We rent out benchtop machines to small assembly shops, for weeks or months at a time. We want to add a glue dispensing robot that lays dots and beads from a syringe, and we will take 300 a year.

1. Working area 300 x 300 mm, with 100 mm of vertical travel, over work up to 80 mm tall.
2. It carries 10 kg of work and fixture, and a tool of up to 5 kg.
3. Speed 500 mm/s in both horizontal directions and 300 mm/s vertically.
4. Positions can be set in steps of 0.02 mm or finer, and it returns to a point within 0.05 mm. The two horizontal directions are square within 0.1 mm over 300 mm.
5. It takes 30 ml barrels, which pass a 26.5 mm hole, and luer lock needles to ISO 80369-7. Glue pressure and suck-back are set by hand from shop air at 0.4 to 0.6 MPa.
6. Everything fits a bench space 750 mm wide, 650 deep and 650 high, mains cord aside. We move it by lift trolley, so up to 80 kg is acceptable.
7. It runs from 110 or 230 V, and takes commands from a computer by RS-232. It must also work without one. Loose hand-held units get lost between hires.
8. A stop button halts all motion within 0.3 s. The tool must not drop when power fails, at any height.
9. Customers rest a hand on the base: 150 N there must not jam anything. Glue gets spilt and is wiped off with alcohol.
10. Our technician reaches every fuse, plug and terminal within ten minutes, with hand keys and without turning the machine over. Worn axes are changed without aligning the machine again.
11. A mid-priced machine: sound, but not laboratory grade.

The maker should be a general machine builder with machining, sheet metal, welding and assembly in house, and the usual outside suppliers for castings, mouldings, sections, coatings, motion parts and electronics.

## Design

## What the numbers ask of each axis

Acceleration is my choice: 3 m/s² horizontally, so that 500 mm/s stops in 500/3000 = 0.17 s, and 2 m/s² vertically. I estimate 0.9 kg for the table with its carriage, 4.7 kg for the head, and 0.9 kg for the part of the head that moves vertically.

- Fore and aft (Y): (10 + 0.9) x 3 = 33 N, about 40 N with friction.
- Across (X): (5 + 4.7) x 3 = 29 N, about 36 N with friction.
- Vertical (Z): (5 + 0.9) x 9.81 = 58 N at rest, about 76 N while accelerating upward, with friction.

## Which parts move, and what they stand on

| Choice | Taken | Rejected | Deciding number |
|---|---|---|---|
| Horizontal layout | fixed gantry, moving table | travelling gantry | it moves some 7.5 kg more: (9.7 + 7.5) x 3 = 52 N before friction, against 33 N |
| | | one-sided arm | an end load sags a beam 16 times as far as a mid-span load on two supports |
| Drive | toothed belt, 60 mm a turn | screw of 10 mm lead | 500 mm/s is 500 rpm with the belt and 3,000 rpm with the screw, where a stepper has little torque |
| Bed | 15 mm steel | 15 mm aluminium | 100 N at mid-span, 400 mm between feet, 440 mm of depth working: 0.005 mm against 0.015 mm |
| Electrics | on the bed, open from above | under the bed | nobody should turn over 70 kg |
| Air controls | separate box | in the base | the box can be swapped alone between hires |

The moving table has a price. The table is 130 x 180 mm, so a full 300 x 300 mm fixture overhangs it. At the rear end of travel that fixture reaches about 107 mm behind the rear panel.

The bed weighs about 25 kg and is the datum. The Y axis's pedestals and both side members stand on seats milled in one setting. The right side member is dowelled. The left one stays loose until the gantry stands, and is pushed along the bed until X is square to Y within 0.05 mm in 300.

## Three axes from one set of drive parts

Each axis has a 56 mm stepper, a 20-tooth pulley on its shaft, a 15 mm belt of 3 mm pitch, and an idler in a sliding fork. The pulley's pitch radius is 9.55 mm.

| Axis | Asks | Motor holds | Estimated at full speed |
|---|---|---|---|
| Y | 40 N | 1.2 N m / 9.55 mm = 126 N | 68 N |
| X | 36 N | 126 N | 68 N |
| Z | 76 N | 1.9 N m / 9.55 mm = 199 N | 140 N |

The belts are drawn to 40 N. When a carriage starts from its motor's end, nearly all of the pull comes off the short strand beside the pulley, which stays taut only up to a little over 40 N. Y at 40 N is close to that. Before release its belt must be drawn tighter, once the motor's bearings are checked for it, or Y must accelerate more gently.

X and Y run on two 12 mm profile rails with four blocks, and Z on one 15 mm rail with two. A 5 kg tool hangs 100 mm ahead of the X blocks: 49 N x 0.1 m = 4.9 N m. Over rails 53 mm apart that is 92 N, against 2.84 kN rated for each block.

Lengths follow from the travel. Y needs 300 travel + 90 carriage + 2 x 2 overrun + 2 x 18 buffer = 430 mm. Z needs 100 + 90 + 2 x 1 + 2 x 26 = 244 mm.

Z has a power-off brake of 1.5 N m, which holds 157 N against 58 N. A spring balance would suit only one tool weight.

## Keeping glue and hands off the guides

Each axis has a fixed cover, and its carriage reaches round both sides of it. The Y cover is what a hand rests on, so it has four ribs under a 2.5 mm top. With a second moment of about 3,000 mm⁴ over 430 mm, 150 N bends it 1.2 mm. At its edge the load also twists it, by 75 x 54² x 215 / (26,000 x 1,700) = 1.1 mm, which makes 2.3 mm. A gap of 1.8 mm above the carriage would be 0.5 mm too small for that, so the least gap is 3.3 mm, which leaves 3 mm between the cover and the table.

## Materials and processes at 300 a year

| Pieces | Material | Process | What it asks of the shape |
|---|---|---|---|
| Side members, columns, beam, housings, carriages, axis covers | aluminium 6063-T6 | extruded, sawn, milled where they seat | constant section; 1.5 mm stock on carriage, column and Y housing seats |
| Table, tool plate, deck plates, barrel holder, forks, belt clamps, Z caps | aluminium 6061-T6 | milled | access for straight tools |
| Beam and Y end plates, column caps | aluminium 6061-T6 | laser | flat |
| Beam back, chain shelf | aluminium 5052-H32 | laser, shelf bent | 1.5 mm sheet |
| Bed | steel S235 | laser, seats milled | through holes where possible |
| Pedestals | steel S235 | sawn bar, faced | plain block |
| Front panel, rear panel, hatch | stainless 304 | laser, front panel bent | withstands alcohol without paint |
| Motor hood, controller case | steel DC01 | laser, bent, powder coated | open corners or simple U |
| Idler pins | stainless 303 | turned | one diameter and a head |
| Electrics tray, chain bracket, belt clamp caps | steel S235 | laser, bracket bent, zinc plated | flat, or one bend |
| Home flags | steel DC01 | laser, bent, zinc plated | one bend |
| Screen surround | PET film | cut | flat |
| Motion board | FR4 | etched, parts placed | flat |

Nine dies serve thirteen extruded pieces: left and right share, as do the X and Z carriages and the X and Z covers. The carriage section needs only 2 x 0.09 x 300 = 54 m a year, so one press run lasts for years and ties up stock.

Rails, blocks, motors, belts, idlers, buffers, switches, screen, supply, drives and pneumatics are bought.

## Cables, and what the stop button does

The Y and X motors stand still. Only three cables flex: Z motor, brake and home sensor. They climb inside the right column and run through a chain behind the beam. Its 38 mm radius is over seven times the 5 mm motor cable.

One contact of the stop button cuts the Z brake's current, the glue valve and the drive relay's feed. The other tells the control board to ramp down. A timer on that board, separate from its processor, holds the relay for 0.2 s, and then the drives lose power. A plain capacitor would hold it for 0.3 to 1.5 s, which is too late if the processor fails. Even with the timer the stop is missed in that case, since friction alone stops Y in 10.9 x 0.5 / 7 = 0.8 s: X and Y need power-off brakes too. Room for them has to be worked out, as the Z brake is 40 mm long, and there are 11 mm behind the Y motor and 6 mm behind the X motor. Whether they stop a loaded axis in the 0.1 s then left is to be tested. The model that follows doesn't have these two brakes; they must be in it before release.

The screen is built into the sloping front, so there is no hand-held unit.

## Building it, and opening it again

1. Bed on its feet, then pedestals and electrics.
2. Y axis, built on the bench, then its cover and table.
3. Right side, columns and beam; left side squared and tightened.
4. Z axis as a unit, on four screws and two dowels.
5. Harness, chain, front and rear panels; deck plates slid in from the rear; hatch.

For service, six hatch screws and four front screws free both deck plates. They are 448.5 mm long and slide out rearward, so the machine must first be given a half turn on its bench, with all four feet kept on it, to let them out over the front edge; where a wall is too close for that, the lift trolley must carry it round. It must not be drawn forward instead: that far forward on a 650 mm deep bench, it would tip off.

## Check against the brief

| Need | Verdict |
|---|---|
| 300 x 300 x 100 mm | met; the field lies 25 mm behind the table's centre |
| Work 80 mm tall | met: the holder's nose rises 115 mm above the table, and a half-inch needle takes about 15 mm |
| 10 kg and 5 kg, at speed | motor forces met on estimated curves, to be tested; not shown for the Y belt, which is too near to going slack |
| Steps of 0.02 mm | met: 60 mm / 6,400 = 0.0094 mm |
| Return within 0.05 mm | to be tested |
| Square within 0.1 mm | set to 0.05 mm and measured on each machine |
| Barrel, needle, air | met: 26.5 mm ring, 11.7 mm bore for the luer collar, regulator and suck-back knob, valve rated 0.8 MPa against 0.6 MPa; the air hose to the barrel is not included |
| 750 x 650 x 650 mm | met: about 665 x 585 x 585 mm with the air box beside it; a full fixture at the rear end of travel makes it about 640 mm deep |
| 80 kg | met at the specified 70 kg; to be weighed |
| Mains, RS-232, work without a computer | met by the parts: 110 or 230 V supply, RS-232 socket, touch screen and start button; the board's software isn't in the model, and must run jobs from the screen alone |
| Stop in 0.3 s | 0.17 s by calculation; missed if the processor fails, when the drives lose power after 0.2 s and Y may then coast for 0.8 s; X and Y must get their brakes |
| Tool stays up | met at rest: 157 N against 58 N; how far a moving tool sinks while the brake closes is to be tested |
| 150 N on the base | met on the deck plates: 12 mm thick, they bend under 0.1 mm, and lie 13 mm below the carriage's arms; to be tested on the Y cover: 1.2 mm of 3.3 mm along its middle, and 1.2 + 1.1 = 2.3 mm of 3.3 mm at its edge, before it bends crosswise |
| Alcohol and spills | met on the stainless and anodised surfaces and on the gauge's window, which is glass because acrylic can craze; powder coat, buttons and screen film are to be tested; the covers keep off drips only |
| Service in ten minutes | ten screws open the base once the machine is turned round, eight the back of the beam with the X motor's plug, two the Z motor's hood and four the air box; to be tested |
| Axis change without alignment | Z and Y return to dowels, to be tested; missed for X, where changing the beam means squaring again; worn X rails and blocks must be changed on the standing beam, against its milled shoulder, which has to be tested |
| Mid price | not costed; parts and labour have to be priced at 300 a year |

Weak spots that stay open:

- The axes have no encoders, so a lost step shows only at the next homing. If any is lost in tests at full load, encoders must be added.
- The X cover is a drip guard. About 10 N at its middle takes up most of its 1 mm gap. Wiping can press harder, so it needs ribs or a wider gap.
- The beam is an open section, and a 5 kg tool twists it. This must be measured at mid-span.
- Until they get brakes, X and Y can be pushed by hand when power is off.

design.py (build123d, millimetres) builds the pieces and their assembly, and ends with product, the parts list, where each made piece names the folder of its shop programs. Its other words: bodies: what moves as one, the first standing still; joins: how the copies of a body hold; joints: a tree, each at 0 in the pose drawn; loops: pins that close a linkage; couples: gears, screws, belts and cables; cables: drawn only; order: each copy with the way it comes from, and how far; show: about six seconds of the product at work; limp: a chain's hinge; carries: the load of its use; yearly: how many are made in a year; spec: the ratings, loads, sizes and flows of such a product; drives: what moves each axis; tools: tool points with their payload. Part 1 of 4:

FILE: design.py
"""Benchtop three-axis glue dispensing robot, 300 x 300 x 100 mm, with its air dispense controller."""

import math
from functools import cache

from build123d import *


# ---- Standards
THREAD_PITCH = {3: 0.5, 4: 0.7, 5: 0.8, 6: 1.0, 8: 1.25}  # ISO metric coarse
CLEARANCE = {3: 3.4, 4: 4.5, 5: 5.5, 6: 6.6, 8: 9}  # ISO 273 medium
CAP_HEAD = {3: (5.5, 3, 2.5), 4: (7, 4, 3), 5: (8.5, 5, 4), 6: (10, 6, 5), 8: (13, 8, 6)}  # ISO 4762: across, high, key
BUTTON_HEAD = {3: (5.7, 1.65, 2), 4: (7.6, 2.2, 2.5)}  # ISO 7380
M4_SINK, M5_SINK, M8_SINK = 8, 9.5, 15  # counterbores for cap screws
DOWEL_D, DOWEL_L, DOWEL_PROUD, PRESS = 4, 10, 4, 0.02  # ISO 2338 m6; the hole that keeps a pin is reamed under size
DOWEL_SEAT, DOWEL_DEEP = DOWEL_D - PRESS, DOWEL_L - DOWEL_PROUD + 1
DOWEL_SLOT = (5, DOWEL_D + PRESS)  # for the second pin of a pair
M4_WASHER = 0.8  # ISO 7089
CLINCH_HOLE, CLINCH_BODY = {3: 4.2, 4: 5.4}, {3: (6.3, 1.5), 4: (7.9, 2)}  # self-clinching nuts
GROMMET_HOLE, GROMMET_BORE, GROMMET_D, GROMMET_LIP = 22, 18, 26, 1.5
LEAD_IN = 0.4
HAND_EDGE = 0.3  # cut edges that a hand meets are broken so far, on the mill or in the tumbler
DIE_R, FACE_STOCK = 0.5, 1.5  # corners of the extruded sections, and what is milled off their seating faces
SHEET, SHEET_R = 1.5, 1.5

# ---- Base
BASE_W, BASE_REAR, DECK_Z = 440, 438.5, 125
BED_Z, BED_T, BED_FRONT, BED_W = 22, 15, -85.5, 433  # the steel bed carries the Y axis and the gantry
BED_TOP, SKIM, SEAT_ROOM = BED_Z + BED_T, 1, 3  # seats for the pedestals and side members are milled in one setting
BED_SEAT, BED_CLAMP_HOLE = BED_TOP - SKIM, (150, 425)
BUTTON_NOTCH_XS, BUTTON_NOTCH_Y, KEY_HOLE = (-193, -72), -5, 10  # room for the contact blocks, and for keys and screw heads
PEDESTAL, PEDESTAL_YS, PEDESTAL_BOLT_X, PEDESTAL_SINK = (124, 30, 68), (90, 390), 40, 9  # under the Y housing
FOOT_X, FOOT_YS, FOOT_D, FOOT_STUD = 200, (45, 400), 40, 13
SIDE_W, SIDE_H, SKIRT = 25, DECK_Z - BED_SEAT, 3
SIDE_WALLS, SIDE_VOIDS, SIDE_PORTS = (8, 4), ((9, 27), (35, 73)), (31, 77)  # outer and inner wall, heights above the seat
T_SLOT, T_LIP, T_ROOM, T_DEEP = 6, 3, 12, 8
LEDGE_W, LEDGE_T = 8, 6  # carries the deck
SOLE_W, SOLE_T, SOLE_FRONT, POCKET_R = 25, 8, 10, 6.5  # the side member's flange on the bed
SOLE_X, SOLE_SCREW_YS, SOLE_DOWEL_YS = 180, (25, 155, 285, 420), (380, 70)
SIDE_X = (BASE_W - SIDE_W) / 2
DECK_T, DECK_FRONT, DECK_PLAY, DECK_CHAMFER = 12, -10, 0.3, 0.6  # two plates, one on each side of the Y housing
DECK_SCREW_XS, HATCH_BOTTOM, HATCH_W = (70, 170), 80, 124  # the rear hatch keeps the deck plates down

# ---- Console
SLOPE, LIP_TOP, CREST_Y, FLANGE_REAR = 48, 42, -12.5, 2
CREST_Z = DECK_Z + SHEET
LIP_Y = CREST_Y - (CREST_Z - LIP_TOP) / math.tan(math.radians(SLOPE))
CONSOLE = Location((0, CREST_Y, CREST_Z), (SLOPE, 0, 0))  # on the sloped face: y runs up the slope
FLANGE_SCREW_XS, FLANGE_SCREW_Y = (-180, -60, 60, 180), -4.5
RETURN_REAR, RETURN_SCREW_XS, RETURN_SCREW_Y = 21, (-160, -80, 80, 160), 12  # the panel runs on under the bed
SCREEN_AT, SCREEN_VIEW, SURROUND, FILM = (58, -57.5), (115, 86), (173, 107), 0.5
SCREEN_BODY, SCREEN_STUDS, SCREEN_EAR, SCREEN_BOX = (127, 95, 6), (146, 70), 3, (110, 66, 12)
STOP_AT, START_AT, POWER_AT = (-172, -67), (-95, -67), (172, -67)
BUTTON_HOLE, POWER_HOLE = 22.3, 16.2  # IEC 60947-5-1, D22 and D16
STOP_D, STOP_RISE, STOP_DISH, START_D, START_RISE, POWER_SIDE = 40, 32, (30, 0.6), 26, 7, 18
STOP_BLOCKS, START_BLOCKS = (30, 38, 47), (30, 40, 52)  # contact blocks: wide, high, and deep from the panel's face
POWER_DEEP, STROKE = 30, {"stop": 4, "start": 3, "power": 2.5}
CONSOLE_EARTH_AT, STUD_FLANGE = (150, -40), (5.5, 1)  # ISO 13918 PT

# ---- Rear panel and electrics
INLET_AT, INLET_CUT, INLET_SCREWS, INLET_DEEP = (-165, 78), (27.5, 32), 40, 45  # IEC 60320 C14
TRIGGER_AT, GX_HOLE, GX_PLUG_L = (-122, 88), 12.2, 34  # GX12
PC_PORT_AT, DSUB_SHELL, DSUB_CUT, DSUB_SCREWS, SOCKET_DEEP = (-90, 88), (19.3, 10.7), (20.5, 11.4), 25, 10  # D-sub 9, IEC 60807
JACK_D, JACK_PITCH, JACK_HEX, JACK_H, JACK_STUD, JACK_HOLE = 2.85, 0.635, 4.75, 4.8, 6, 3.1  # the D-sub's jack posts, 4-40 UNC
REAR_VENT_W, REAR_VENT_PITCH, REAR_VENTS, BEAM_VENT = 4, 10, 9, 44
REAR_VENT_FIELDS, REAR_SCREW_X = {(125, 70): 44, (0, 57): 30}, 100  # middle and length of the slots: air comes in by one field and leaves by the other
SUPPLY_AT, SUPPLY, SUPPLY_HOLES, SUPPLY_PITCH, SUPPLY_STEP = (-45, 301), (115, 215, 30), (50, 150), 9.5, 17
TRAY, TRAY_SCREW_XS, TRAY_EDGE = (216, 138, 2), (-140, -80), 6.5  # the supply is screwed to it from below
DRIVE_X, DRIVE_YS, DRIVE, DRIVE_HOLES, DRIVE_FOOT = 130, {"Y": 100, "X": 225, "Z": 350}, (75.5, 118, 34), 111, 3
DRIVE_PLUGS, DRIVE_PLUG, TERMINAL_H = {"signal": -32, "power": 8, "motor": 30}, (12, 20), 16
RELAY_AT, RELAY, RELAY_HOLES = (-148, 194), (32, 50, 30), 62
STRIP_AT, STRIP, STRIP_HOLES, STRIP_PITCH = (-96, 194), (40, 74, 15), 66, 11
FUSE, FUSE_SEAT, FUSES = (11, 3.8, 16.3), 11.5, {"Y": 3, "X": 3, "Z": 3, "board": 2}  # mini blade fuses, ISO 8820-3, and their amperes
EARTH_AT, FRONT_EARTH_AT, PANEL_EARTH_AT, LUG_L, LUG_T, LUG_D, LOCK_WASHER = (-112, 380), (CONSOLE_EARTH_AT[0], 10), (-110, 52), 17, 0.75, 4.5, 0.5
BOARD_AT, BOARD, BOARD_HOLES, STANDOFF_H, STANDOFF_STUD = (-118, 90), (130, 90, 1.6), (120, 80), 8, 5
BOARD_SOCKETS = {"supply": (-47, 37), "relay": (-31, 37), "valve": (-18, 37), "pc": (-4, 37), "X home": (12, 37), "Z home": (28, 37), "brake": (43, 37),
                 "stop": (-45, -37), "start": (-31, -37), "Y home": (-17, -37), "monitor": (2, -37), "screen": (22, -37),
                 "Y drive": (57, -22), "X drive": (57, 0), "Z drive": (57, 22)}

# ---- Belt module. x runs along the travel from the motor to the idler, y across, z up from the housing's back
TRAVEL = {"X": 300, "Y": 300, "Z": 100}
SHIFT = {"X": -126, "Y": -66, "Z": 0}  # each carriage's place from mid-travel
MODULE_W, WALL_IN, WALL_TOP, FLOOR = 95, 44, 36.5, 4
RAIL_Y, RAIL_SEAT, RIB_IN, RIB_OUT, SHOULDER = 26.5, 16.5, 18.5, 34.5, 1
RAIL_12 = dict(w=12, h=8, pitch=25, length=390, holes=15, top=13, gap=3, block=(34.7, 27), pattern=(15, 20), deep=3.5)  # MGN12C
RAIL_15 = dict(w=15, h=10, pitch=40, length=195, holes=5, top=16, gap=4, block=(42.1, 32), pattern=(20, 25), deep=4)  # MGN15C
RAIL_SINK, BLOCK_X = 4.5, {"X": 20, "Y": 20, "Z": 22.5}
PLATE_Z = RAIL_SEAT + RAIL_12["top"]  # underside of the carriages
CARRIAGE_L, PLATE_T, NECK, WING, WING_T, WING_SCREW_Y = 90, 6, (39.8, 42.8), 52, 8, 45.5
WING_TOP = WALL_TOP + 1 + WING_T
UNDER_HEAD = 3  # carriage plate left under a screw's head
COVER_W, COVER_T, COVER_FLAT, COVER_WALL, COVER_PAD, COVER_SCREW_Y = 76, 5, 56, 2, 8, 21.5
BELT_PITCH, BELT_W, PULLEY_TEETH, BELT_Z = 3, 15, 20, 17  # HTD 3M
BELT_BACK, BELT_LAND, BELT_TOOTH, TOOTH_ROOT, TOOTH_TIP = 0.8, 0.38, 1.15, 1.9, 0.9  # HTD 3M, from the pitch line
PITCH_R = PULLEY_TEETH * BELT_PITCH / (2 * math.pi)
WHEEL_X = {"X": 186, "Y": 186, "Z": 93}  # motor at -x, idler at +x
BELT_Y = {"X": 0, "Y": 0, "Z": -19}
MOTOR, MOTOR_L, MOTOR_HOLES, MOTOR_FLANGE, PILOT, SHAFT_D, SHAFT_L, SHAFT_FLAT = 56.4, 56, 47.14, 5, 38.1, 8, 21, 3.5  # NEMA 23
MOTOR_PLUG, MOTOR_PLUG_BACK, PILOT_DEEP, PULLEY_PASS = (8, 16, 10), 20, 2, 26
BRAKE_MOTOR_L, BRAKE_D, BRAKE_L, BRAKE_LEAD = 76, 54, 40, 6  # the Z motor, with a power-off brake on its rear
PULLEY_FACE, PULLEY_FLANGE, SET_SCREW_ZS = 16.3, (23, 1.2), (-5, 1)
IDLER_FACE, IDLER_FLANGE, SLEEVE_BORE, SLEEVE_D, SLEEVE_L = 15.6, (22, 0.8), 5, 8, 17.8  # toothed like the pulley, on its own ball bearings
PIN_D, PIN_L, PIN_HEAD, PIN_SINK = SLEEVE_BORE - 0.02, 23.5, (8, 1.2), (8.5, 1.4)  # its head lies between the fork and the housing's floor
FORK_W, FORK_NOSE, FORK_THROAT, FORK_BACK, FORK_TOP = 24, 7, 13, 23, 29  # from the idler's axis
FORK_GAP = SLEEVE_L + 0.2
LOCK_X, LOCK_Y, TAKE_UP, DRAW_Z = 18, 8, 6, 8
CLAMP_L, CLAMP_T, CLAMP_H, CLAMP_BAND, CLAMP_RELIEF, GROOVE = 34, 12.5, 25, 15.5, 1.5, (2, 1.3)
CLAMP_SCREWS, CLAMP_MOUNT_X, CLAMP_MOUNT_Y, CLAMP_CAP, SQUEEZE = (18, 19), 14, 2, (CLAMP_L, 24.8, 2.5), 0.1  # the cap is as thick as an M3 nut
CLAMP_FACE, CLAMP_GROOVES = PITCH_R - BELT_LAND, CLAMP_L // BELT_PITCH
OVERRUN, BUFFER_FOOT = {"X": 2, "Y": 2, "Z": 1}, 4  # polyurethane blocks, backed by the end plates; 1.4 J squeezes one by 4 mm
BUFFER, BUFFER_Y, Z_BUFFER, Z_BUFFER_Y = (18, 18, 18), 30, (26, 15, 22), 36
SENSOR_X, SENSOR, SENSOR_FOOT, SENSOR_FOOT_T, SENSOR_HOLES, LEAD_HOLE = 10, (6, 13.4, 12), 6, 3, 8, 4  # beyond the carriage's end at home
FLAG_T, FLAG_VANE, FLAG_DROP, FLAG_H, FLAG_HOLES, FLAG_Z = 1, 12, 4, 5.6, (-5, -11), 32

# ---- Y axis
Y_LENGTH, Y_MIDDLE, Y_W, Y_WALL_IN, Y_WALL_TOP, Y_PORT = 430, 222.5, 96, 41, 33.5, (44.5, 29.5)
Y_SEAT = BED_SEAT + PEDESTAL[2]
Y_SUNK = DECK_Z - Y_SEAT
Y_FLANGE_T, Y_MOUNT_Y, Y_MOUNT_SEAT = Y_SUNK - DECK_T, 55, 3.5  # the housing's flanges lie on the pedestals and carry the deck
Y_COVER_W, Y_COVER_TOP, Y_BEAD, Y_END_W, Y_END_T = 114.4, 48, 6.5, 117, 5
Y_COVER_T, Y_COVER_RIB, Y_COVER_RIB_YS = 2.5, (4, 10), (8, 24)
Y_COVER_PORT = ((Y_COVER_W - Y_BEAD) / 2, Y_COVER_TOP - Y_BEAD / 2)
Y_PLATE_T, Y_ARM, Y_ARM_FROM, Y_RIB, TABLE_Z = 5, (34.2, 38.2), (29, 31), (58.5, 69.5), 51  # the carriage's arms pass between wall and cover
TABLE, TABLE_SCREWS, TABLE_GRID, TABLE_HOLES = (130, 180, 8), (40, 128), (35, 39), (4, 5)

# ---- Gantry
COLUMN, COLUMN_Y, COLUMN_WALL, COLUMN_END, COLUMN_CAP, CAP_PROUD = (25, 100), 340, 4, 5, 3, 2
COLUMN_PORTS, COLUMN_BOLT_ZS, COLUMN_DOWEL_Z, ACCESS = (359, 434), (57, 99), 82, 11
BEAM_Z, BEAM_L, BEAM_END_T = 414, 430, 5
BEAM_WEB_Y = COLUMN_Y + WALL_TOP
BEAM_DEEP = BASE_REAR - BEAM_WEB_Y
BEAM_TOP = BEAM_Z + MODULE_W / 2
BEAM_PORT_Y, BEAM_PORT_ZS, BEAM_BEAD, BEAM_LAND, BEAM_DOWEL, BEAM_LIP = 36.5, (-8, -46.5), 12, 9, (39, 3.5), (8, 7)
BOLT_YS = [BEAM_WEB_Y - z for z in BEAM_PORT_ZS]
X_COVER_SCREW_X, BACK_SCREW_XS = 237.5, (-200, -67, 67, 200)
BEAM_VENT_AT, BEAM_VENTS = (15 - WHEEL_X["X"], 0), 7  # behind the X motor
CABLE_WAY, CABLE_WAY_Y, CABLE_WAY_Z, ROOF_WAY_X = GROMMET_D + 1, sum(BOLT_YS) / 2, 85, 194
LANES = {"front": (-5, 3), "middle": (0, 5), "rear": (5, 3)}  # through column and chain: offset and cable

# ---- Z axis
Z_MIDDLE, Z_LENGTH, Z_CAP_T = 450, 244, 9
Z_RAIL_Y, Z_RIB, Z_LEFT_LAND, Z_RIGHT_LAND, Z_CAP_SCREWS = 12, (1, 21), -32.5, 12, (37, 6.5)
Z_RAIL_SEAT, Z_SEAT_R = PLATE_Z - RAIL_15["top"], 4.5
Z_MOUNT_Y, Z_DOWEL_Y, Z_DRAW_SINK, Z_ACCESS = 34.5, 24, 5, 9
Z_MOUNT_XS = [Z_MIDDLE - BEAM_Z + s * WING_SCREW_Y for s in (-1, 1)]
TOOL_PLATE, TOOL_PLATE_TOP, TOOL_ROWS = (196, 104, 8), -47, (-33, -11, 11, 33)
TOOL_DROP, WING_CUT = 12, 10  # the plate hangs low on its carriage, so that a half-inch needle reaches the table
TOOL_HOLE_X, TOOL_HOLE_Y, TOOL_PITCH, TOOL_MID_PITCH = 128, 18, 17.5, 13.5  # the lowest row, and upward from it
HOLDER_W, HOLDER_T, HOLDER_TOP, HOLDER_TAPER = 31, 8, -5, 60  # from its screw, downward
RING_X, RING_T, RING_OUT, NOSE_X, NOSE_T, NOSE_W, NOSE_OUT, HOLDER_SPARE_X = 14.5, 12.5, 49, 74, 8, 17, 41, 50
HOLDER_PIN, HOLDER_PIN_PROUD = (3, 8), 3  # keys the holder in the hole below its screw, whichever row it takes
BARREL_D, BARREL_OUT, LUER_D, LUER_SEAT = 26.5, 30, 11.7, 1.2  # a 30 ml dispensing barrel; luer lock collar, ISO 80369-7, 11.5 at most
HOOD_Y, HOOD_DEEP, HOOD_H, HOOD_LAP, HOOD_RELIEF = (-50.5, 36), 120.5, 84, 14, 2

# ---- Cable chain
LINK, LINK_H, LINK_W, LINK_CHEEK, LINK_EYE, LINK_PIN, LINK_BAR, LINK_BEND = 20, 18, 28, 3.2, 7, 5, (13, 1.5), 30
CHAIN_X, CHAIN_Y, CHAIN_FLAT, CHAIN_RESTING = 158, 471.5, 19, 12  # the first links never leave the shelf
SHELF_XS, SHELF_YS, SHELF_LIP, SHELF_SCREW_XS = (-219, 190), (417, 490), 12, (-180, -60, 60, 160)  # carries the chain behind the beam
CHAIN_Z = BEAM_TOP + SHEET
CHAIN_DROOP, CHAIN_END_L, CHAIN_SCREWS, CHAIN_FLOOR = (3, 18, 18, 6), 29, (14, 23), 2  # behind the head
BRACKET_T, BRACKET_FOOT, BRACKET_HOLE, CHAIN_COMB = 3, 32, 27, (3, 4)
CHAIN_BENDS = [0] * CHAIN_FLAT + [LINK_BEND] * (180 // LINK_BEND) + list(CHAIN_DROOP)

# ---- Dispense controller. x from its middle, y from its face, z from its underside
CASE, CASE_AT = (143, 127, 58), (-346.5, 167, 8)
REGULATOR_AT, SUCK_AT, OUTLET_AT, GAUGE_AT = (-36, 29), (0, 39), (0, 19), (37, 31)
REGULATOR_KNOB, SUCK_KNOB, GAUGE_D = (28, 35), (11, 14), 42
REGULATOR_HOLE, SUCK_HOLE, BULKHEAD_HOLE, GAUGE_HOLE = 28.5, 12.2, 14.2, 39.5
CASE_TAB, CASE_SCREW_YS, CASE_SCREW_Z, CASE_FEET, CASE_FOOT_D = (103, 16), (25, 102), 10.5, (108, 97), 15
AIR_IN_AT, CASE_SOCKET_AT, BULKHEAD_DEEP = (-45, 19), (52, 32), 16
REGULATOR_PORTS = {"in": (-9, -10), "ejector": (-9, 10), "valve": (9, -10), "gauge": (9, 0)}
VALVE_AT, VALVE, VALVE_HOLES, COIL = (-13, 99), (42, 22, 44), 26, (30, 22, 22)
SUCK_FEED, PORT_END, PORT_L, PORT_D = -11, 42, 7, 8  # push-in ports for 4 mm tube
KNOB_TURNS = 5

UP = (Align.CENTER, Align.CENTER, Align.MIN)
DOWN = (Align.CENTER, Align.CENTER, Align.MAX)
BOTH = (-1, 1)


# ---- Features

def facing(way, *points):
    """Places whose z axis points the given way."""
    turn = {"+z": (0, 0, 0), "-z": (180, 0, 0), "+x": (0, 90, 0), "-x": (0, -90, 0), "+y": (-90, 0, 0), "-y": (90, 0, 0)}[way]
    return [Location(point, turn) for point in points]


def corners(size, at=(0, 0)):
    """The four corners of a rectangle."""
    return [(at[0] + a * size[0] / 2, at[1] + b * size[1] / 2) for a in BOTH for b in BOTH]


def drilled(d, depth):
    Cylinder(d / 2, depth, align=DOWN, mode=Mode.SUBTRACT)


def tapped(size, engaged):
    """A blind thread for a screw that goes in by the engaged length, and its deeper core hole."""
    pitch = THREAD_PITCH[size]
    drilled(size, engaged + 1.5 * pitch)
    drilled(size - pitch, engaged + 3.5 * pitch)


def bored(d, depth):
    """A fitting bore with its lead-in."""
    drilled(d, depth)
    Cone(d / 2, d / 2 + LEAD_IN, LEAD_IN, align=DOWN, mode=Mode.SUBTRACT)


def counterbored(size, sink_d, sink, depth):
    drilled(CLEARANCE[size], depth)
    drilled(sink_d, sink)


def dowel_holes(way, first, second, depth):
    """A reamed hole, and a slot that points at it, so that the two pins' pitch needn't be exact."""
    with Locations(*facing(way, first)):
        bored(DOWEL_D, depth)
    with BuildSketch(Plane(second, x_dir=Vector(first) - Vector(second), z_dir=Plane(*facing(way, second)).z_dir)) as slot:
        SlotOverall(*DOWEL_SLOT)
    extrude(slot.sketch, amount=-depth, mode=Mode.SUBTRACT)


def block(xs, ys, zs, mode=Mode.ADD):
    """A box between two values on each axis."""
    with Locations((sum(xs) / 2, sum(ys) / 2, sum(zs) / 2)):
        Box(abs(xs[1] - xs[0]), abs(ys[1] - ys[0]), abs(zs[1] - zs[0]), mode=mode)


def rod(d, zs, mode=Mode.ADD):
    """A cylinder on the z axis between two heights."""
    with Locations((0, 0, min(zs))):
        Cylinder(d / 2, abs(zs[1] - zs[0]), align=UP, mode=mode)


def mirrored(half):
    """A whole outline from its right half."""
    return [*half, *[(-a, b) for a, b in reversed(half)]]


def strip_section(points, thickness=SHEET, radius=SHEET_R):
    """Bent sheet whose outer face runs anticlockwise through the points."""
    outer = [Vector(p) for p in points]
    inward = [(b - a).normalized().rotate(Axis.Z, 90) for a, b in zip(outer, outer[1:])]
    inner = [p + (m + n) * thickness / (1 + m.dot(n)) for p, m, n in zip(outer, inward[:1] + inward, inward + inward[-1:])]
    with BuildSketch() as section:
        with BuildLine():
            Polyline(*outer, *inner[::-1], close=True)
        make_face()
        for bends, r in ((outer[1:-1], radius + thickness), (inner[1:-1], radius)):
            fillet([section.vertices().sort_by_distance(p)[0] for p in bends], r)
    return section.sketch


def profile(section, length):
    """Extrudes a section along x, about the origin."""
    extrude(Plane.YZ.offset(-length / 2) * section, amount=length, dir=(1, 0, 0))


def rail_holes(rail):
    return [(k - (rail["holes"] - 1) / 2) * rail["pitch"] for k in range(rail["holes"])]


def rail_ys(axis):
    return [Z_RAIL_Y] if axis == "Z" else [-RAIL_Y, RAIL_Y]


def block_holes(axis):
    pattern = (RAIL_15 if axis == "Z" else RAIL_12)["pattern"]
    return [hole for y in rail_ys(axis) for s in BOTH for hole in corners(pattern, (s * BLOCK_X[axis], y))]


def motor_holes(axis):
    return corners((MOTOR_HOLES, MOTOR_HOLES), (-WHEEL_X[axis], BELT_Y[axis]))


def lock_holes(axis):
    return [(WHEEL_X[axis] + LOCK_X, BELT_Y[axis] + s * LOCK_Y) for s in BOTH]


def clamp_holes(axis):
    return [(s * CLAMP_MOUNT_X, BELT_Y[axis] + CLAMP_MOUNT_Y) for s in BOTH]


def buffer_holes(axis):
    size, y, z = (Z_BUFFER, Z_BUFFER_Y, Z_RIGHT_LAND) if axis == "Z" else (BUFFER, BUFFER_Y, RAIL_SEAT)
    return [(s * (TRAVEL[axis] / 2 + CARRIAGE_L / 2 + OVERRUN[axis] + size[0] / 2), y, z) for s in BOTH]


def home_end(axis, reach, z):
    """A place on the home sensor's line: X homes right, Y to the rear and Z up."""
    return Location((-reach, Z_RAIL_Y, z), (0, 0, 180)) if axis == "Z" else Location((reach, -RAIL_Y, z))


def sensor_place(axis):
    return home_end(axis, TRAVEL[axis] / 2 + CARRIAGE_L / 2 + SENSOR_X, RAIL_SEAT)


def flag_place(axis):
    return home_end(axis, CARRIAGE_L / 2, FLAG_Z)


def sensor_screws(axis):
    return [sensor_place(axis) * Pos(SENSOR_FOOT, s * SENSOR_HOLES / 2) for s in BOTH]


def flag_screws(axis):
    return [flag_place(axis) * place for y in FLAG_HOLES for place in facing("+x", (0, y, 0))]


def drive_features(axis):
    """What every housing has: the motor's seat, the tensioner's slots, and threads for rails, buffers and sensor."""
    rail, seat = (RAIL_15, Z_RAIL_SEAT) if axis == "Z" else (RAIL_12, RAIL_SEAT)
    with Locations(*facing("-z", (-WHEEL_X[axis], BELT_Y[axis], 0))):
        bored(PILOT + 0.1, PILOT_DEEP)  # NEMA 23 pilot
        drilled(PULLEY_PASS, FLOOR)
    with Locations(*facing("-z", *motor_holes(axis))):
        tapped(4, 7)
    with BuildSketch() as slots:
        with Locations(*lock_holes(axis)):
            SlotCenterToCenter(TAKE_UP, CLEARANCE[4])
    extrude(slots.sketch, amount=FLOOR, mode=Mode.SUBTRACT)
    with Locations(*[(x, y, seat) for y in rail_ys(axis) for x in rail_holes(rail)]):
        tapped(3, 6.5)
    with Locations(*buffer_holes(axis)):
        tapped(3, 6.5)
    with Locations(*sensor_screws(axis)):
        tapped(3, 5)
    with Locations(sensor_place(axis)):
        drilled(LEAD_HOLE, RAIL_SEAT)


def twin_rail_seats(length):
    """Both seats are milled; the master rail's keeps a shoulder."""
    for ys in ((RAIL_Y - RAIL_12["w"] / 2, RIB_OUT + 1), (-RIB_OUT - 1, 1 - RIB_IN)):
        block((-length / 2, length / 2), ys, (RAIL_SEAT, RAIL_SEAT + SHOULDER), Mode.SUBTRACT)


def carriage_shoulder(axis):
    """Where the milled underside ends: on X and Z against the master rail's blocks."""
    return {"X": RAIL_Y + RAIL_12["block"][1] / 2, "Y": Y_WALL_IN, "Z": Z_RAIL_Y + RAIL_15["block"][1] / 2}[axis]


def plate_top(axis, y):
    return PLATE_Z + PLATE_T if axis != "Y" else Y_ARM[1] if abs(y) > Y_ARM_FROM[1] else PLATE_Z + Y_PLATE_T


def carriage_features(axis, top, sink_d):
    """What every carriage has: a milled underside and top, screw holes for its guide blocks and belt clamp, and threads for the flag."""
    block((-CARRIAGE_L, CARRIAGE_L), (-WALL_IN, carriage_shoulder(axis)), (PLATE_Z - FACE_STOCK, PLATE_Z), Mode.SUBTRACT)
    block((-CARRIAGE_L, CARRIAGE_L), (-MODULE_W, MODULE_W), (top, top + FACE_STOCK), Mode.SUBTRACT)
    for x, y in block_holes(axis) + clamp_holes(axis):
        thickness = plate_top(axis, y) - PLATE_Z
        with Locations((x, y, PLATE_Z + thickness)):
            counterbored(3, sink_d, thickness - UNDER_HEAD, thickness)
    with Locations(*flag_screws(axis)):
        tapped(3, 4)


# ---- Extruded sections, aluminium 6063

def side_section():
    """The right side member: x from its outer face, y from its seat on the bed."""
    mid, ledge = -SIDE_W / 2, SIDE_H - DECK_T
    with BuildSketch() as section:
        Polygon((0, SKIM - BED_T), (0, SIDE_H), (-SIDE_W, SIDE_H), (-SIDE_W, ledge), (-SIDE_W - LEDGE_W, ledge), (-SIDE_W - LEDGE_W, ledge - LEDGE_T), (-SIDE_W, ledge - LEDGE_T),
                (-SIDE_W, SOLE_T), (-SIDE_W - SOLE_W, SOLE_T), (-SIDE_W - SOLE_W, 0), (-SKIRT, 0), (-SKIRT, SKIM - BED_T), align=None)
        with Locations((mid, SIDE_H)):
            Rectangle(T_SLOT, 2 * T_DEEP, mode=Mode.SUBTRACT)
        with Locations((mid, SIDE_H - (T_LIP + T_DEEP) / 2)):
            Rectangle(T_ROOM, T_DEEP - T_LIP, mode=Mode.SUBTRACT)
        fillet(section.vertices(), DIE_R)
        for low, high in SIDE_VOIDS:
            with Locations(((SIDE_WALLS[1] - SIDE_W - SIDE_WALLS[0]) / 2, (low + high) / 2)):
                RectangleRounded(SIDE_W - sum(SIDE_WALLS), high - low, 2, mode=Mode.SUBTRACT)
    return section.sketch


def column_section():
    """x from the column's inner face, y as in the product."""
    (w, deep), (web, rear) = COLUMN, COLUMN_PORTS
    with BuildSketch() as section:
        with Locations((w / 2, COLUMN_Y + deep / 2)):
            with Locations((-FACE_STOCK / 2, 0)):
                RectangleRounded(w + FACE_STOCK, deep, 1)
            Rectangle(w - 2 * COLUMN_WALL, deep - 2 * COLUMN_END, mode=Mode.SUBTRACT)
        with Locations((w / 2, web)):
            Rectangle(w - COLUMN_WALL, 3)
        with Locations((w / 2, web), (w / 2, rear)):
            Circle(4.5)  # beads for the cap's screws
        fillet([v for v in section.vertices() if abs(abs(v.X - w / 2) - w / 2 + COLUMN_WALL) < 0.01], 1)
    return section.sketch


def twin_ribs(land):
    """The right half of the floor with its rail rib, out to the wall."""
    return [(RIB_OUT, land), (RIB_OUT, RAIL_SEAT + SHOULDER), (RIB_IN, RAIL_SEAT + SHOULDER), (RIB_IN, FLOOR)]


def beam_section():
    """A channel in front for the rails, and one behind for the motor and cables."""
    half, (lip_w, lip_t), into_wall = MODULE_W / 2, BEAM_LIP, 4
    with BuildSketch() as section:
        Polygon(*mirrored([(half - FLOOR, 0), (half - FLOOR, lip_t - BEAM_DEEP), (half - lip_w, lip_t - BEAM_DEEP), (half - lip_w, -BEAM_DEEP), (half, -BEAM_DEEP),
                           (half, WALL_TOP), (WALL_IN, WALL_TOP), (WALL_IN, BEAM_LAND), *twin_ribs(BEAM_LAND)]), align=None)
        fillet(section.vertices(), DIE_R)
        with Locations(*[(s * (BEAM_PORT_Y + into_wall / 2), z) for s in BOTH for z in BEAM_PORT_ZS]):
            RectangleRounded(BEAM_BEAD + into_wall, BEAM_BEAD, 2.5)
    return section.sketch


def y_housing_section():
    flange = PEDESTAL[0] / 2
    with BuildSketch() as section:
        Polygon(*mirrored([(flange, -FACE_STOCK), (flange, Y_FLANGE_T), (Y_W / 2, Y_FLANGE_T), (Y_W / 2, Y_WALL_TOP), (Y_WALL_IN, Y_WALL_TOP), (Y_WALL_IN, BEAM_LAND),
                           *twin_ribs(BEAM_LAND)]), align=None)
        fillet(section.vertices(), DIE_R)
    return section.sketch


def z_housing_section():
    half, top = MODULE_W / 2, RAIL_SEAT
    with BuildSketch() as section:
        Polygon((-half, 0), (half, 0), (half, WALL_TOP), (WALL_IN, WALL_TOP), (WALL_IN, Z_RIGHT_LAND), (Z_RIB[1], Z_RIGHT_LAND), (Z_RIB[1], top), (Z_RIB[0], top),
                (Z_RIB[0], FLOOR), (Z_LEFT_LAND, FLOOR), (Z_LEFT_LAND, top), (-WALL_IN, top), (-WALL_IN, WALL_TOP), (-half, WALL_TOP), align=None)
        fillet(section.vertices(), DIE_R)
    return section.sketch


def carriage_section():
    """X and Z: a plate behind the cover, and two wings that come out through the slots beside it."""
    under, top = WING_TOP - WING_T, WING_TOP + FACE_STOCK
    with BuildSketch() as section:
        Polygon(*mirrored([(NECK[1], PLATE_Z - FACE_STOCK), (NECK[1], under), (WING, under), (WING, top), (NECK[0], top), (NECK[0], PLATE_Z + PLATE_T)]), align=None)
        fillet(section.vertices(), DIE_R)
    return section.sketch


def y_carriage_section():
    (low, high), edge, top = Y_ARM, Y_WALL_IN - 0.6, TABLE_Z + FACE_STOCK
    with BuildSketch() as section:
        Polygon(*mirrored([(edge, PLATE_Z - FACE_STOCK), (edge, low), (Y_RIB[1], low), (Y_RIB[1], top), (Y_RIB[0], top), (Y_RIB[0], high), (Y_ARM_FROM[1], high),
                           (Y_ARM_FROM[0], PLATE_Z + Y_PLATE_T)]), align=None)
        fillet(section.vertices(), DIE_R)
    return section.sketch


def cover_section():
    """X and Z: a flat face with bevelled edges, standing on two pads under its screws."""
    half, inside, pad = COVER_W / 2, COVER_T - COVER_WALL, (COVER_SCREW_Y - COVER_PAD / 2, COVER_SCREW_Y + COVER_PAD / 2)
    with BuildSketch() as section:
        Polygon(*mirrored([(pad[0], inside), (pad[0], 0), (pad[1], 0), (pad[1], inside), (COVER_FLAT / 2, inside), (half - 2, 0), (half, 0), (half, 1.6), (COVER_FLAT / 2, COVER_T)]), align=None)
        fillet(section.vertices(), DIE_R)
    return section.sketch


def y_cover_section():
    """A flat top on four ribs, with a bead at each edge for its screws."""
    half, top, (rib_w, rib_h) = Y_COVER_W / 2, Y_COVER_TOP, Y_COVER_RIB
    under = top - Y_COVER_T
    ribs = [p for y in Y_COVER_RIB_YS for p in ((y - rib_w / 2, under), (y - rib_w / 2, top - rib_h), (y + rib_w / 2, top - rib_h), (y + rib_w / 2, under))]
    with BuildSketch() as section:
        Polygon(*mirrored([*ribs, (half - Y_BEAD, under), (half - Y_BEAD, top - Y_BEAD), (half, top - Y_BEAD), (half, top)]), align=None)
        fillet(section.vertices(), 1.5)
    return section.sketch


# ---- Base

BED, SEATS = Pos(0, 0, BED_TOP), Pos(0, 0, BED_SEAT)
SUPPLY_PLACE = BED * Pos(*SUPPLY_AT, TRAY[2]) * Rot(0, 0, -90)
BOARD_PLACE = BED * Pos(*BOARD_AT, STANDOFF_H) * Rot(0, 0, 90)
SUPPLY_SCREWS, BOARD_POSTS = corners(SUPPLY_HOLES[::-1], SUPPLY_AT), corners(BOARD_HOLES[::-1], BOARD_AT)
UNIT_SCREWS = [*[(DRIVE_X, y + s * DRIVE_HOLES / 2) for y in DRIVE_YS.values() for s in BOTH], *[(RELAY_AT[0], RELAY_AT[1] + s * RELAY_HOLES / 2) for s in BOTH],
               *[(STRIP_AT[0], STRIP_AT[1] + s * STRIP_HOLES / 2) for s in BOTH]]
TRAY_SCREWS = [(x, SUPPLY_AT[1] + s * (TRAY[1] / 2 - TRAY_EDGE)) for x in TRAY_SCREW_XS for s in BOTH]
BED_THREADS = UNIT_SCREWS + TRAY_SCREWS + [EARTH_AT, FRONT_EARTH_AT]
SOLE_SCREWS = [(s * SOLE_X, y) for s in BOTH for y in SOLE_SCREW_YS]
PEDESTAL_BOLTS = [(s * PEDESTAL_BOLT_X, y) for y in PEDESTAL_YS for s in BOTH]
BED_DOWELS = [*[(RAIL_Y, y) for y in PEDESTAL_YS], *[(SOLE_X, y) for y in SOLE_DOWEL_YS]]
KEY_HOLES = [*SUPPLY_SCREWS, *[(y, Y_MIDDLE + x) for x, y in lock_holes("Y")]]
RETURN_SCREWS = [(x, RETURN_SCREW_Y) for x in RETURN_SCREW_XS]
CLAMP_HOLES = [(s * BED_CLAMP_HOLE[0], BED_CLAMP_HOLE[1]) for s in BOTH]
PEDESTAL_SEAT, SIDE_SEAT_X = [size + 2 * SEAT_ROOM for size in PEDESTAL[:2]], BASE_W / 2 - SIDE_W - SOLE_W - 1
FEET = [(s * FOOT_X, y) for s in BOTH for y in FOOT_YS]
DECK_XS = (Y_W / 2 + DECK_PLAY, BASE_W / 2 - SIDE_W - DECK_PLAY)
REAR_SCREWS = [(s * x, z) for s in BOTH for x, z in ((SIDE_X, BED_SEAT + SIDE_PORTS[0]), (REAR_SCREW_X, BED_Z + BED_T / 2))]
HATCH_SCREWS = [(s * x, z) for s in BOTH for x, z in ((SIDE_X, BED_SEAT + SIDE_PORTS[1]), *[(x, DECK_Z - DECK_T / 2) for x in DECK_SCREW_XS])]
SIDE_CREST = CREST_Y + (SHEET + 0.3 - SHEET * math.cos(math.radians(SLOPE))) / math.sin(math.radians(SLOPE))  # the mitre clears the panel by 0.3


def bed_outline():
    with BuildSketch() as outline:
        with Locations((0, (BED_FRONT + BASE_REAR) / 2)):
            Rectangle(BED_W, BASE_REAR - BED_FRONT)
        with Locations((sum(BUTTON_NOTCH_XS) / 2, BUTTON_NOTCH_Y)):
            Rectangle(BUTTON_NOTCH_XS[1] - BUTTON_NOTCH_XS[0], -BED_FRONT, align=(Align.CENTER, Align.MAX), mode=Mode.SUBTRACT)
        fillet(outline.vertices(), 3)
    return outline.sketch


def make_bed_plate():
    """The machine's datum: the pedestals and both side members stand on its milled seats, and the electrics are screwed to it."""
    with BuildPart() as plate:
        extrude(bed_outline(), amount=BED_T)
        with BuildSketch(Plane.XY.offset(BED_T)):
            with Locations(*[(0, y) for y in PEDESTAL_YS]):
                RectangleRounded(*PEDESTAL_SEAT, POCKET_R)
            with Locations(*[(s * (SIDE_SEAT_X + SIDE_W), (BED_FRONT + BASE_REAR) / 2) for s in BOTH]):
                Rectangle(2 * SIDE_W, BASE_REAR - BED_FRONT)
        extrude(amount=-SKIM, mode=Mode.SUBTRACT)
        for d, spots in ((8, FEET + PEDESTAL_BOLTS), (6, SOLE_SCREWS), (CLEARANCE[4], RETURN_SCREWS + CLAMP_HOLES), (KEY_HOLE, KEY_HOLES)):
            with Locations(*facing("-z", *spots)):
                drilled(d, BED_T)
        with Locations((0, 0, BED_T)):
            with Locations(*BED_THREADS):
                tapped(4, 6)
            with Locations(*BOARD_POSTS):
                tapped(3, STANDOFF_STUD)
        with Locations((0, 0, BED_T - SKIM)), Locations(*BED_DOWELS):
            bored(DOWEL_SEAT, DOWEL_DEEP)
        with Locations(*facing("+y", *[(s * REAR_SCREW_X, BASE_REAR, BED_T / 2) for s in BOTH])):
            tapped(4, 7)
    return plate.part


def make_pedestal():
    """Bolted to the bed; the Y housing is screwed to its top. A dowel locates each of the two."""
    high = PEDESTAL[2]
    with BuildPart() as pedestal:
        Box(*PEDESTAL, align=UP)
        with Locations(*[(s * PEDESTAL_BOLT_X, 0, high) for s in BOTH]):
            counterbored(8, M8_SINK, PEDESTAL_SINK, high)
        with Locations(*[(s * Y_MOUNT_Y, 0, high) for s in BOTH]):
            tapped(5, 9)
        with Locations((RAIL_Y, 0, high)):
            bored(DOWEL_SEAT, DOWEL_DEEP)
        with Locations(*facing("-z", (RAIL_Y, 0))):
            bored(DOWEL_D, DOWEL_PROUD + 1)
    return pedestal.part


def make_electrics_tray():
    with BuildPart() as tray:
        with BuildSketch():
            with Locations(SUPPLY_AT):
                RectangleRounded(*TRAY[:2], 3)
            with Locations(*TRAY_SCREWS, *SUPPLY_SCREWS):
                Circle(CLEARANCE[4] / 2, mode=Mode.SUBTRACT)
        extrude(amount=TRAY[2])
    return tray.part


def side_member(master):
    """The right side member, from its outer face and its seat on the bed. The master is dowelled to the bed, and has the cable way."""
    sole = SOLE_X - BASE_W / 2
    with BuildPart() as side:
        extrude(Plane.XZ.offset(-BED_FRONT) * side_section(), amount=BASE_REAR - BED_FRONT, dir=(0, 1, 0))
        with Locations(Location((0, SIDE_CREST, SIDE_H), (SLOPE, 0, 0))):
            Box(BASE_W, BASE_W, SIDE_H, align=UP, mode=Mode.SUBTRACT)
        with BuildSketch():  # the flange is cut back behind the console
            with Locations((-SIDE_W, SOLE_FRONT)):
                RectangleRounded(2 * SOLE_W, BASE_W, POCKET_R, align=Align.MAX)
        extrude(amount=SOLE_T + 1, mode=Mode.SUBTRACT)
        with Locations(*facing("-z", *[(sole, y) for y in SOLE_SCREW_YS])):
            drilled(CLEARANCE[6], SOLE_T)
        with Locations(*facing("+x", *[(0, y, z - BED_SEAT) for y in BOLT_YS for z in COLUMN_BOLT_ZS])):
            drilled(6, SIDE_WALLS[0])
        with Locations(*facing("+x", *[(0, y, COLUMN_DOWEL_Z - BED_SEAT) for y in BOLT_YS])):
            bored(DOWEL_SEAT, SIDE_WALLS[0])
        with Locations(*facing("+y", *[(-SIDE_W / 2, BASE_REAR, z) for z in SIDE_PORTS])):
            tapped(4, 7)
        if master:
            dowel_holes("-z", *[(sole, y, 0) for y in SOLE_DOWEL_YS], SOLE_T)
            with Locations(*facing("+x", (0, CABLE_WAY_Y, CABLE_WAY_Z - BED_SEAT))):
                drilled(CABLE_WAY, SIDE_W)
    return side.part


def make_right_side():
    return side_member(master=True)


def make_left_side():
    with BuildPart() as side:
        add(side_member(master=False))
        mirror(about=Plane.YZ, mode=Mode.REPLACE)
    return side.part


def make_deck():
    """The right plate, about its middle plane; turned over it is the left one. It slides out to the rear and lays the electrics open."""
    with BuildPart() as deck:
        block(DECK_XS, (DECK_FRONT, BASE_REAR), (-DECK_T / 2, DECK_T / 2))
        chamfer(deck.edges().filter_by(Axis.Y), DECK_CHAMFER)
        with Locations(*[(x, FLANGE_SCREW_Y, DECK_T / 2) for x in FLANGE_SCREW_XS if x > 0]):
            drilled(4, DECK_T)
        with Locations(*facing("+y", *[(x, BASE_REAR, 0) for x in DECK_SCREW_XS])):
            tapped(4, 7)
    return deck.part


def make_front_panel():
    low = BED_Z - SHEET
    with BuildPart() as panel:
        profile(strip_section([(FLANGE_REAR, CREST_Z), (CREST_Y, CREST_Z), (LIP_Y, LIP_TOP), (LIP_Y, low), (RETURN_REAR, low)]), BASE_W)
        with Locations(*[(x, FLANGE_SCREW_Y, CREST_Z) for x in FLANGE_SCREW_XS]):
            drilled(CLEARANCE[4], SHEET)
        with Locations(*[(x, y, BED_Z) for x, y in RETURN_SCREWS]):
            drilled(CLINCH_HOLE[4], SHEET)
        with BuildSketch(Plane(CONSOLE)):
            with Locations(SCREEN_AT):
                RectangleRounded(SCREEN_VIEW[0] + 1, SCREEN_VIEW[1] + 1, 1)
            with Locations(*corners(SCREEN_STUDS, SCREEN_AT)):
                Circle(3 / 2)
            with Locations(STOP_AT, START_AT):
                Circle(BUTTON_HOLE / 2)
            with Locations(POWER_AT):
                Circle(POWER_HOLE / 2)
        extrude(amount=-SHEET, mode=Mode.SUBTRACT)
    return panel.part


def make_screen_surround():
    with BuildPart() as film:
        with BuildSketch():
            RectangleRounded(*SURROUND, 4)
            RectangleRounded(*SCREEN_VIEW, 1, mode=Mode.SUBTRACT)
        extrude(amount=FILM)
    return film.part


def make_rear_panel():
    """Drawn flat: y is the height in the product, z points into the base."""
    top, notch = Y_SEAT - DECK_PLAY, HATCH_W / 2 + DECK_PLAY
    with BuildPart() as panel:
        with BuildSketch() as outline:
            Polygon(*mirrored([(BASE_W / 2, BED_Z), (BASE_W / 2, top), (notch, top), (notch, HATCH_BOTTOM - DECK_PLAY)]), align=None)
            fillet(outline.vertices(), 1)
            with Locations(*REAR_SCREWS, PANEL_EARTH_AT):
                Circle(CLEARANCE[4] / 2, mode=Mode.SUBTRACT)
            with Locations(INLET_AT):
                RectangleRounded(*INLET_CUT, 2, mode=Mode.SUBTRACT)
                with GridLocations(INLET_SCREWS, 0, 2, 1):
                    Circle(CLEARANCE[3] / 2, mode=Mode.SUBTRACT)
            with Locations(PC_PORT_AT):
                RectangleRounded(*DSUB_CUT, 2, mode=Mode.SUBTRACT)
                SlotCenterToCenter(DSUB_SCREWS, JACK_HOLE, mode=Mode.SUBTRACT)
            with Locations(TRIGGER_AT):
                Circle(GX_HOLE / 2, mode=Mode.SUBTRACT)
            for middle, length in REAR_VENT_FIELDS.items():
                with Locations(middle), GridLocations(REAR_VENT_PITCH, 0, REAR_VENTS, 1):
                    SlotOverall(length, REAR_VENT_W, rotation=90, mode=Mode.SUBTRACT)
        extrude(amount=SHEET)
    return panel.part


def make_rear_hatch():
    """Drawn flat, like the rear panel. With it off, the deck plates slide out and a key reaches the Y tensioner's lock screws."""
    with BuildPart() as hatch:
        with BuildSketch() as outline:
            Polygon(*mirrored([(HATCH_W / 2, HATCH_BOTTOM), (HATCH_W / 2, Y_SEAT), (BASE_W / 2, Y_SEAT), (BASE_W / 2, DECK_Z), (DECK_XS[0], DECK_Z), (DECK_XS[0], Y_SEAT - DECK_PLAY)]), align=None)
            fillet(outline.vertices(), 1)
            with Locations(*HATCH_SCREWS):
                Circle(CLEARANCE[4] / 2, mode=Mode.SUBTRACT)
        extrude(amount=SHEET)
    return hatch.part


def make_motion_board():
    with BuildPart() as board:
        with BuildSketch():
            RectangleRounded(*BOARD[:2], 3)
            with Locations(*corners(BOARD_HOLES)):
                Circle(3.2 / 2, mode=Mode.SUBTRACT)
        extrude(amount=BOARD[2])
    return board.part


# ---- Gantry

BEAM_BOLTS = [(y, BEAM_Z + s * BEAM_PORT_Y) for y in BOLT_YS for s in BOTH]
FOOT_BOLTS = [(y, z) for y in BOLT_YS for z in COLUMN_BOLT_ZS]
COLUMN_TOP = BEAM_TOP + CAP_PROUD - COLUMN_CAP
BEAM_PORTS = [(s * BEAM_PORT_Y, z) for s in BOTH for z in BEAM_PORT_ZS]
BEAM_DOWELS = [(s * BEAM_DOWEL[0], BEAM_DOWEL[1]) for s in BOTH]
BACK_SCREWS = [(x, s * (MODULE_W - BEAM_LIP[0]) / 2) for x in BACK_SCREW_XS for s in BOTH]
COLUMN_FOOT_PINS, COLUMN_TOP_PINS = [(0, y, COLUMN_DOWEL_Z) for y in BOLT_YS], [(0, BEAM_WEB_Y - z, BEAM_Z + y) for y, z in BEAM_DOWELS]
SHELF_SCREWS = [(x, BOLT_YS[1]) for x in SHELF_SCREW_XS]
CHAIN_END_SCREWS = [(CHAIN_X + x, CHAIN_Y) for x in CHAIN_SCREWS]


def column(wired):
    """The right column: x from its inner face, y and z as in the product. The wired one locates the beam, carries the cables and gives access to the tension screw."""
    w, deep = COLUMN
    with BuildPart() as post:
        extrude(Plane.XY.offset(BED_Z) * column_section(), amount=COLUMN_TOP - BED_Z, dir=(0, 0, 1))
        block((-FACE_STOCK, 0), (COLUMN_Y, COLUMN_Y + deep), (BED_Z, COLUMN_TOP), Mode.SUBTRACT)  # one milled seat for the side member and the beam
        with Locations(*facing("-x", *[(0, y, z) for y, z in BEAM_BOLTS + FOOT_BOLTS])):
            drilled(CLEARANCE[6], COLUMN_WALL)
        with Locations(*facing("+x", *[(w, y, z) for y, z in BEAM_BOLTS + FOOT_BOLTS])):
            drilled(ACCESS, COLUMN_WALL)
        dowel_holes("-x", *COLUMN_FOOT_PINS, COLUMN_WALL)
        with Locations(*facing("-y", *[(X_COVER_SCREW_X - BASE_W / 2, COLUMN_Y, BEAM_Z + s * COVER_SCREW_Y) for s in BOTH])):
            drilled(3, COLUMN_END)
        with Locations(*[(w / 2, y, COLUMN_TOP) for y in COLUMN_PORTS]):
            tapped(4, 6)
        if wired:
            dowel_holes("-x", *COLUMN_TOP_PINS, COLUMN_WALL)
            with Locations(*facing("-x", (0, CABLE_WAY_Y, CABLE_WAY_Z), (0, CABLE_WAY_Y, BEAM_Z))):
                drilled(GROMMET_HOLE, COLUMN_WALL)
            with Locations(*facing("-x", (0, BEAM_WEB_Y - DRAW_Z, BEAM_Z))):
                drilled(8, w)
        else:
            with Locations(*facing("-x", *COLUMN_TOP_PINS)):  # here the beam's pins only pilot
                drilled(CLEARANCE[5], COLUMN_WALL)
    return post.part


def make_right_column():
    return column(wired=True)


def make_left_column():
    with BuildPart() as post:
        add(column(wired=False))
        mirror(about=Plane.YZ, mode=Mode.REPLACE)
    return post.part


def make_column_cap():
    with BuildPart() as cap:
        with BuildSketch():
            RectangleRounded(*COLUMN, 1)
            with Locations(*[(0, y - COLUMN_Y - COLUMN[1] / 2) for y in COLUMN_PORTS]):
                Circle(CLEARANCE[4] / 2, mode=Mode.SUBTRACT)
        extrude(amount=COLUMN_CAP)
    return cap.part

def make_beam():
    top = MODULE_W / 2
    with BuildPart() as beam:
        profile(beam_section(), BEAM_L)
        twin_rail_seats(BEAM_L)
        drive_features("X")
        for way, x in (("-x", -BEAM_L / 2), ("+x", BEAM_L / 2)):
            with Locations(*facing(way, *[(x, y, z) for y, z in BEAM_PORTS])):
                tapped(6, 16.5)
            with Locations(*facing(way, *[(x, y, z) for y, z in BEAM_DOWELS])):
                bored(DOWEL_SEAT, 12)
        with Locations(*facing("-z", *[(x, y, -BEAM_DEEP) for x, y in BACK_SCREWS])):
            tapped(3, 4.5)
        with Locations(*facing("+y", *[(x, top, BEAM_WEB_Y - y) for x, y in SHELF_SCREWS])):
            tapped(3, 4.5)
        with Locations(*facing("+y", (ROOF_WAY_X, top, BEAM_WEB_Y - CABLE_WAY_Y))):  # the head's cables come out here
            drilled(GROMMET_HOLE, FLOOR)
    return beam.part


def make_beam_end():
    """Drawn flat, in the beam's section."""
    with BuildPart() as plate:
        with BuildSketch():
            with Locations((0, (WALL_TOP - BEAM_DEEP) / 2)):
                RectangleRounded(MODULE_W, WALL_TOP + BEAM_DEEP, 1)
            for d, spots in ((CLEARANCE[6], BEAM_PORTS), (CLEARANCE[4], [(0, DRAW_Z), *BEAM_DOWELS]), (CABLE_WAY, [(0, BEAM_WEB_Y - CABLE_WAY_Y)])):
                with Locations(*spots):
                    Circle(d / 2, mode=Mode.SUBTRACT)
        extrude(amount=BEAM_END_T)
    return plate.part


def make_beam_back():
    with BuildPart() as back:
        with BuildSketch():
            RectangleRounded(BASE_W - 1, MODULE_W, 1)
            with Locations(*BACK_SCREWS):
                Circle(CLEARANCE[3] / 2, mode=Mode.SUBTRACT)
            with Locations(BEAM_VENT_AT), GridLocations(REAR_VENT_PITCH, 0, BEAM_VENTS, 1):
                SlotOverall(BEAM_VENT, REAR_VENT_W, rotation=90, mode=Mode.SUBTRACT)
        extrude(amount=SHEET)
    return back.part


def make_chain_shelf():
    """Its lip stiffens it and keeps the chain on; z from the beam's top."""
    front, rear = SHELF_YS
    with BuildPart() as shelf:
        extrude(Plane.YZ.offset(SHELF_XS[0]) * strip_section([(front, 0), (rear, 0), (rear, SHELF_LIP)]), amount=SHELF_XS[1] - SHELF_XS[0], dir=(1, 0, 0))
        for d, spots in ((CLEARANCE[3], SHELF_SCREWS), (CLINCH_HOLE[3], CHAIN_END_SCREWS)):
            with Locations(*facing("-z", *spots)):
                drilled(d, SHEET)
    return shelf.part


def axis_cover(length, screw_x):
    with BuildPart() as cover:
        profile(cover_section(), length)
        with Locations(*[(x, y, COVER_T) for x, y in corners((2 * screw_x, 2 * COVER_SCREW_Y))]):
            drilled(CLEARANCE[3], COVER_T)
    return cover.part


X_COVER_L, Z_COVER_L, Z_COVER_SCREW_X = BASE_W + 2 * COLUMN[0], Z_LENGTH + 2 * Z_CAP_T, (Z_LENGTH + Z_CAP_T) / 2


def make_x_cover():
    return axis_cover(X_COVER_L, X_COVER_SCREW_X)


def make_x_carriage():
    with BuildPart() as carriage:
        profile(carriage_section(), CARRIAGE_L)
        carriage_features("X", WING_TOP, 6)
        with Locations(*[(x, y, WING_TOP) for x, y in corners((2 * Z_MOUNT_Y, 2 * WING_SCREW_Y))]):
            drilled(5, WING_T)
        with Locations(*[(Z_DOWEL_Y, s * WING_SCREW_Y, WING_TOP) for s in BOTH]):
            bored(DOWEL_SEAT, WING_T)
    return carriage.part


# ---- Y axis

Y_MOUNTS = [(y - Y_MIDDLE, s * Y_MOUNT_Y) for y in PEDESTAL_YS for s in BOTH]
Y_PINS = [(y - Y_MIDDLE, -RAIL_Y, 0) for y in PEDESTAL_YS]
TABLE_PINS = [(0, s * TABLE_SCREWS[1] / 2, 0) for s in BOTH]


def make_y_housing():
    with BuildPart() as housing:
        profile(y_housing_section(), Y_LENGTH)
        block((-Y_LENGTH, Y_LENGTH), (-Y_W, Y_W), (-FACE_STOCK, 0), Mode.SUBTRACT)
        twin_rail_seats(Y_LENGTH)
        drive_features("Y")
        with Locations(*[(x, y, Y_FLANGE_T) for x, y in Y_MOUNTS]):
            counterbored(5, M5_SINK, Y_FLANGE_T - Y_MOUNT_SEAT, Y_FLANGE_T)
        dowel_holes("-z", *Y_PINS, DOWEL_PROUD + 1)
        for way, x in (("-x", -Y_LENGTH / 2), ("+x", Y_LENGTH / 2)):
            with Locations(*facing(way, *[(x, s * Y_PORT[0], Y_PORT[1]) for s in BOTH])):
                tapped(4, 11)
    return housing.part


def make_y_cover():
    with BuildPart() as cover:
        profile(y_cover_section(), Y_LENGTH)
        for way, x in (("-x", -Y_LENGTH / 2), ("+x", Y_LENGTH / 2)):
            with Locations(*facing(way, *[(x, s * Y_COVER_PORT[0], Y_COVER_PORT[1]) for s in BOTH])):
                tapped(3, 7)
    return cover.part


def make_y_end_plate():
    """Drawn flat, in the housing's section; its tongue lies between the deck plates, and it backs the buffer."""
    with BuildPart() as plate:
        with BuildSketch() as outline:
            Polygon(*mirrored([(Y_W / 2 - 0.3, 0.3), (Y_W / 2 - 0.3, Y_SUNK + 0.5), (Y_END_W / 2, Y_SUNK + 0.5), (Y_END_W / 2, Y_COVER_TOP)]), align=None)
            fillet(outline.vertices(), 1)
            with Locations(*[(s * Y_PORT[0], Y_PORT[1]) for s in BOTH], (0, DRAW_Z)):
                Circle(CLEARANCE[4] / 2, mode=Mode.SUBTRACT)
            with Locations(*[(s * Y_COVER_PORT[0], Y_COVER_PORT[1]) for s in BOTH]):
                Circle(CLEARANCE[3] / 2, mode=Mode.SUBTRACT)
        extrude(amount=Y_END_T)
    return plate.part


def make_y_carriage():
    with BuildPart() as carriage:
        profile(y_carriage_section(), CARRIAGE_L)
        carriage_features("Y", TABLE_Z, 6.2)
        with Locations(*[(x, y, TABLE_Z) for x, y in corners(TABLE_SCREWS)]):
            tapped(5, 9)
        with Locations((0, 0, TABLE_Z)), Locations(*TABLE_PINS):
            bored(DOWEL_SEAT, DOWEL_DEEP)
    return carriage.part


def make_table():
    t = TABLE[2]
    with BuildPart() as table:
        with BuildSketch():
            RectangleRounded(*TABLE[:2], 1.5)
        extrude(amount=t)
        with Locations((0, 0, t)):
            with Locations(*corners(TABLE_SCREWS)):
                counterbored(5, M5_SINK, CAP_HEAD[5][1], t)
            with GridLocations(*TABLE_GRID, *TABLE_HOLES):  # M3, for fixtures
                drilled(3, t)
        dowel_holes("-z", *TABLE_PINS, DOWEL_PROUD + 1)
    return table.part


# ---- Z axis

Z_MOUNTS = [(x, s * Z_MOUNT_Y) for x in Z_MOUNT_XS for s in BOTH]
TOOL_HOLES = [(TOOL_HOLE_X - k * TOOL_PITCH, s * TOOL_HOLE_Y) for s in BOTH for k in range(4)] + [(TOOL_HOLE_X - k * TOOL_MID_PITCH, 0) for k in range(3)]
Z_PINS, TOOL_PINS = [(x, Z_DOWEL_Y, 0) for x in Z_MOUNT_XS], [(0, s * WING_SCREW_Y, 0) for s in BOTH]
TOOL_SCREWS = [(x, s * WING_SCREW_Y) for x in TOOL_ROWS[::2] for s in BOTH]
RING_SCREW, NOSE_SCREW = (RING_X + RING_T / 2, 0, RING_OUT), (NOSE_X + (NOSE_T + LUER_SEAT) / 2, 0, NOSE_OUT)
